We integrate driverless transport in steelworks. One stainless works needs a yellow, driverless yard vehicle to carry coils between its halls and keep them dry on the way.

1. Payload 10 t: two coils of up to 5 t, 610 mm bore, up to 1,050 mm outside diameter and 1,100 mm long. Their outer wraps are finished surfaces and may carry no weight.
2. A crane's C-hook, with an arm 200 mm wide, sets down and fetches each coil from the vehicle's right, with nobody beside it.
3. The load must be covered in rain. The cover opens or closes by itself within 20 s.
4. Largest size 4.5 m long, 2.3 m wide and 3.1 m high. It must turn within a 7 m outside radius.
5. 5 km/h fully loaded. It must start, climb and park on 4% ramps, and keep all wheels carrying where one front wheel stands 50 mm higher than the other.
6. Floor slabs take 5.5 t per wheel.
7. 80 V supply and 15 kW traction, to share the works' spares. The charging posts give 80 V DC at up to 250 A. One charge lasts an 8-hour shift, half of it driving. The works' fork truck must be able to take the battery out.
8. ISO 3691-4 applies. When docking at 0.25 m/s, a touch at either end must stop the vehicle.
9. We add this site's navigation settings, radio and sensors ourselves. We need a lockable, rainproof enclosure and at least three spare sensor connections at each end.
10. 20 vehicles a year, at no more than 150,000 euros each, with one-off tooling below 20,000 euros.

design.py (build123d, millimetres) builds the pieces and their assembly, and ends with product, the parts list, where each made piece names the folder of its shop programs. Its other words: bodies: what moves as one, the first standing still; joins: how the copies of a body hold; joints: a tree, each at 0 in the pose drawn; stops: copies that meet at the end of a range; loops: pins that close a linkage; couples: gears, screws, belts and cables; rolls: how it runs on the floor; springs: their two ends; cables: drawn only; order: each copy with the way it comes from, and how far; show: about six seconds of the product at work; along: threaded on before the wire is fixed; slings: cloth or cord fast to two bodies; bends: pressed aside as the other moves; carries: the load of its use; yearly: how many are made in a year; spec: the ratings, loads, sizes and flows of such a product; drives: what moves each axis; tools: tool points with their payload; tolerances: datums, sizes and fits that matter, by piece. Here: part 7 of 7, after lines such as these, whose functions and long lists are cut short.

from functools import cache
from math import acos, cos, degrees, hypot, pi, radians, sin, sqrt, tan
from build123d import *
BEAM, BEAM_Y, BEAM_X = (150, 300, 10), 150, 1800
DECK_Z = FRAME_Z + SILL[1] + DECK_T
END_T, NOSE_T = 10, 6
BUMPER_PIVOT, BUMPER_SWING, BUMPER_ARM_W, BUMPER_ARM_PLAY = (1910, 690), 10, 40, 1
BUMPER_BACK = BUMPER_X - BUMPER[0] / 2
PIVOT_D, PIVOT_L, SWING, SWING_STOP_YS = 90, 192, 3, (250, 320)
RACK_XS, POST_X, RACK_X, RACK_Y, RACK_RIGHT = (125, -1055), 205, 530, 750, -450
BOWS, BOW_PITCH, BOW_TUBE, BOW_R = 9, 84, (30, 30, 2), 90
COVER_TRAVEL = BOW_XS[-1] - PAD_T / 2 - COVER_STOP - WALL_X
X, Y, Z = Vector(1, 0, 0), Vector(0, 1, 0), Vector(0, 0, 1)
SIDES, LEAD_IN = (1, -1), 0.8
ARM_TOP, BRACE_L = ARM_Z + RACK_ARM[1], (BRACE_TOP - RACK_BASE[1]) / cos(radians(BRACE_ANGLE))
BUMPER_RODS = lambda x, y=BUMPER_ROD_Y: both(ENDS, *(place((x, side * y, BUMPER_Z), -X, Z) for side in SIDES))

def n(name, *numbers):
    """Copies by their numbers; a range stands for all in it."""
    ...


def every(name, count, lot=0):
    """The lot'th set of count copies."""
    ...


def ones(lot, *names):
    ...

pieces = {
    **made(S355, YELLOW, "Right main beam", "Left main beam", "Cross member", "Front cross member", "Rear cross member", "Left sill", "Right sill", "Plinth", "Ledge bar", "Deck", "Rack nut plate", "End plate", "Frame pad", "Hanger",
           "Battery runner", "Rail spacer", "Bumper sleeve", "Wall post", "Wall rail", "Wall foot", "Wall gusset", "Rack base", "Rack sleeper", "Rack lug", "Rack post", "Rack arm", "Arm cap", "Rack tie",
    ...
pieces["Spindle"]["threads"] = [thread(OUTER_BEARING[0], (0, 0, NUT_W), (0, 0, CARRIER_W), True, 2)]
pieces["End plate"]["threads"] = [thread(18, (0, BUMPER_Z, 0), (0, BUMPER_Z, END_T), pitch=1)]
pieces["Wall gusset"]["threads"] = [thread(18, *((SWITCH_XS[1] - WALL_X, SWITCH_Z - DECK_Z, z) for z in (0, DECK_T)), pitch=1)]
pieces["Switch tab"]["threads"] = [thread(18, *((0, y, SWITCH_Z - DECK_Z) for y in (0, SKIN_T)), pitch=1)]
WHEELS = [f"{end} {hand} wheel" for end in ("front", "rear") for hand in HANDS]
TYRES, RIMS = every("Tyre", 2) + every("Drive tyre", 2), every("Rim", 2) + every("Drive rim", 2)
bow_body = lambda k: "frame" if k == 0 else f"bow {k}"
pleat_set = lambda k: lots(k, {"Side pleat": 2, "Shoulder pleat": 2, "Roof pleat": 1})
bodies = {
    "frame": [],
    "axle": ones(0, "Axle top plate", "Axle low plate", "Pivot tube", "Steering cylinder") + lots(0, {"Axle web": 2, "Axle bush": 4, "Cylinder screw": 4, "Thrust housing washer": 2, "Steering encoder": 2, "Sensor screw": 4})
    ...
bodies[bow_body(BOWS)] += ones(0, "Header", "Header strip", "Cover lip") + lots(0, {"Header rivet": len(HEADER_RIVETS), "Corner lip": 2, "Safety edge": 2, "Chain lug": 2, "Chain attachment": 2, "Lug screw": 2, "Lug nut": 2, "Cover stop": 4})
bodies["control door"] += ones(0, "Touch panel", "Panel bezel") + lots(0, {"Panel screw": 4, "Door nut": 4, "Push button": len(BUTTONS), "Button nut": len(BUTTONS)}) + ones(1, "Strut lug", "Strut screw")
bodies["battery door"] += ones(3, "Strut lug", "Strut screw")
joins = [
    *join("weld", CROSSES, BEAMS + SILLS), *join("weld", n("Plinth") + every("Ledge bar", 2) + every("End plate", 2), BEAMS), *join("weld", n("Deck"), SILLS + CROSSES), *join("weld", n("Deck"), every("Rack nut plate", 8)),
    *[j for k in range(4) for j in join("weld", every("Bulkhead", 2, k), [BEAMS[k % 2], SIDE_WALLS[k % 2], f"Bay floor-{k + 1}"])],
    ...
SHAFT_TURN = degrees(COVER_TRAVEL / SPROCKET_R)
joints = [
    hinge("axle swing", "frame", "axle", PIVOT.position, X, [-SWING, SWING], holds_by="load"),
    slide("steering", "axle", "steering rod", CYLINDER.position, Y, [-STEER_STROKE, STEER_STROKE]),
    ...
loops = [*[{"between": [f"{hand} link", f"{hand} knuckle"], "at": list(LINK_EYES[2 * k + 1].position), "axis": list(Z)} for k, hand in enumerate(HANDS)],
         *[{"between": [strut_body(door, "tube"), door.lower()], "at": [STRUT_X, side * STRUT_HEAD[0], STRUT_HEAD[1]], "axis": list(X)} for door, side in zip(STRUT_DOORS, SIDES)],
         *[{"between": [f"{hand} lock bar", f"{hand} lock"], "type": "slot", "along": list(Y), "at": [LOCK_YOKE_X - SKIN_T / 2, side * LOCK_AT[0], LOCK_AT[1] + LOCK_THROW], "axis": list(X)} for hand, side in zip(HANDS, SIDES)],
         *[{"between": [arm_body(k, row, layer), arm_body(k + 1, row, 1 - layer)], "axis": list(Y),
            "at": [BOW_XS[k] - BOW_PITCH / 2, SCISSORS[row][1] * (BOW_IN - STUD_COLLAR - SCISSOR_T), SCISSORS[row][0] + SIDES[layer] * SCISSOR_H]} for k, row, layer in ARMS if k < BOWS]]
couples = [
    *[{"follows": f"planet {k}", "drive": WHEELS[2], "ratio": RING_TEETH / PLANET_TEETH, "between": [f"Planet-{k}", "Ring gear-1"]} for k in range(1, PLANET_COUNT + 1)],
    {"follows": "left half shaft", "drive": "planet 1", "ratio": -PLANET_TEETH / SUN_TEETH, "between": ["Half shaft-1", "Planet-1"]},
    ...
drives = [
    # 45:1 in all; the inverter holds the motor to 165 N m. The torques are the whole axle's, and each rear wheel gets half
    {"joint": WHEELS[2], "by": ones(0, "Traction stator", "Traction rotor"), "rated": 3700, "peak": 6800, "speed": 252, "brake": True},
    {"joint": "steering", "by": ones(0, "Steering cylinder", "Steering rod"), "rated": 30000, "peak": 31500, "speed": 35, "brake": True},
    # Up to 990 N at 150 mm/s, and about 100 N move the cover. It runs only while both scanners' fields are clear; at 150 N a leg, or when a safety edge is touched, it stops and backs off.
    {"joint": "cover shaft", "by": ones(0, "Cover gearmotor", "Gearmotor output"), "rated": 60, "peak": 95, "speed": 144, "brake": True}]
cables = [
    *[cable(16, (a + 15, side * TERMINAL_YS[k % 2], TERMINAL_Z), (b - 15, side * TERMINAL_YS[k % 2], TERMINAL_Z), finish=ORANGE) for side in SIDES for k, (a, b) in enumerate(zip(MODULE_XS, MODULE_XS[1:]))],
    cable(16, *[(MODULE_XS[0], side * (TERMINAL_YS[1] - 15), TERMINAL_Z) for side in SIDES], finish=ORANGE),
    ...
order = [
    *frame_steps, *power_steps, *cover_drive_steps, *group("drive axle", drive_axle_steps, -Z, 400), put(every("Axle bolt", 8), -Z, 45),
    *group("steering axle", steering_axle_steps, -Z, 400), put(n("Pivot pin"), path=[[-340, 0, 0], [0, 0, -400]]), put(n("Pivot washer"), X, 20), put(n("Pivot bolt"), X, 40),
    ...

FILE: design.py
product = {
    "name": "Driverless coil carrier, 10 t, with folding cover", "yearly": 20, "pieces": pieces, "bodies": bodies, "joins": joins, "joints": joints, "loops": loops, "couples": couples, "drives": drives,
    "stops": [*[{"joint": "axle swing", "at": side * SWING, "between": ["Axle top plate-1", f"Swing stop-{k + 1}"]} for k, side in enumerate(SIDES)],
              *[{"joint": f"{end} bumper", "at": angle, "between": [f"{name}-{2 * k + 1}", f"End plate-{k + 1}"]} for k, end in enumerate(("front", "rear")) for angle, name in ((0, "Bumper buffer"), (BUMPER_SWING, "Bumper sleeve"))],
              {"joint": "cover", "at": 0, "between": ["Cover stop-3", "Park stop-1"]}, {"joint": "cover", "at": COVER_TRAVEL, "between": ["Cover stop-1", "Wall post-1"]}],
    "slings": [[copy, bow_body(k), bow_body(k + 1)] for k in range(BOWS) for copy in pleat_set(k)],
    "bends": [["Cover lip-1", copy] for copy in n("Wall rail") + every("Wall post", 2)] + [ones(k, "Corner lip", "Wall post") for k in range(2)],
    "springs": [{"copy": f"Bumper spring-{k + 1}", "from": ["frame", list(a.position)], "to": [("front", "rear")[k // 2] + " bumper", list(b.position)]} for k, (a, b) in enumerate(zip(BUMPER_RODS(BEAM_X + END_T), BUMPER_RODS(BUMPER_BACK)))],
    "rolls": {"along": list(X), "wheels": [list(pair) for pair in zip(WHEELS, TYRES)]},
    "tools": [{"on": f"Rack arm-{2 * k + 1}", "at": [x, 0, DECK_Z + ARM_TOP], "payload_kg": 5000} for k, x in enumerate(RACK_XS)],  # each coil hangs on both arms of its rack
    "carries": [{"on": every("Rack arm", 2, k), "newtons": 49000} for k in range(2)],
    "tolerances": {"together": [["Ring gear", "Hub"], ["Spindle", "Outer flange"]]},  # each pair is screwed together, reamed for its dowels and kept as a pair
    "cables": cables, "order": order,
    "show": [{"move": {"cover shaft": SHAFT_TURN}, "seconds": 1.8}, {"move": {"roll": 1200}, "seconds": 1.3}, {"move": {"steering": -60}, "seconds": 0.5}, {"move": {"steering": 60}, "seconds": 0.7},
             {"move": {"steering": 0}, "seconds": 0.4}, {"move": {"roll": 0}, "seconds": 1.1}, {"move": {"cover shaft": 0}, "seconds": 1.5}],
    "spec": {"grams": 4500000, "volts": 80, "watts": 15000}}
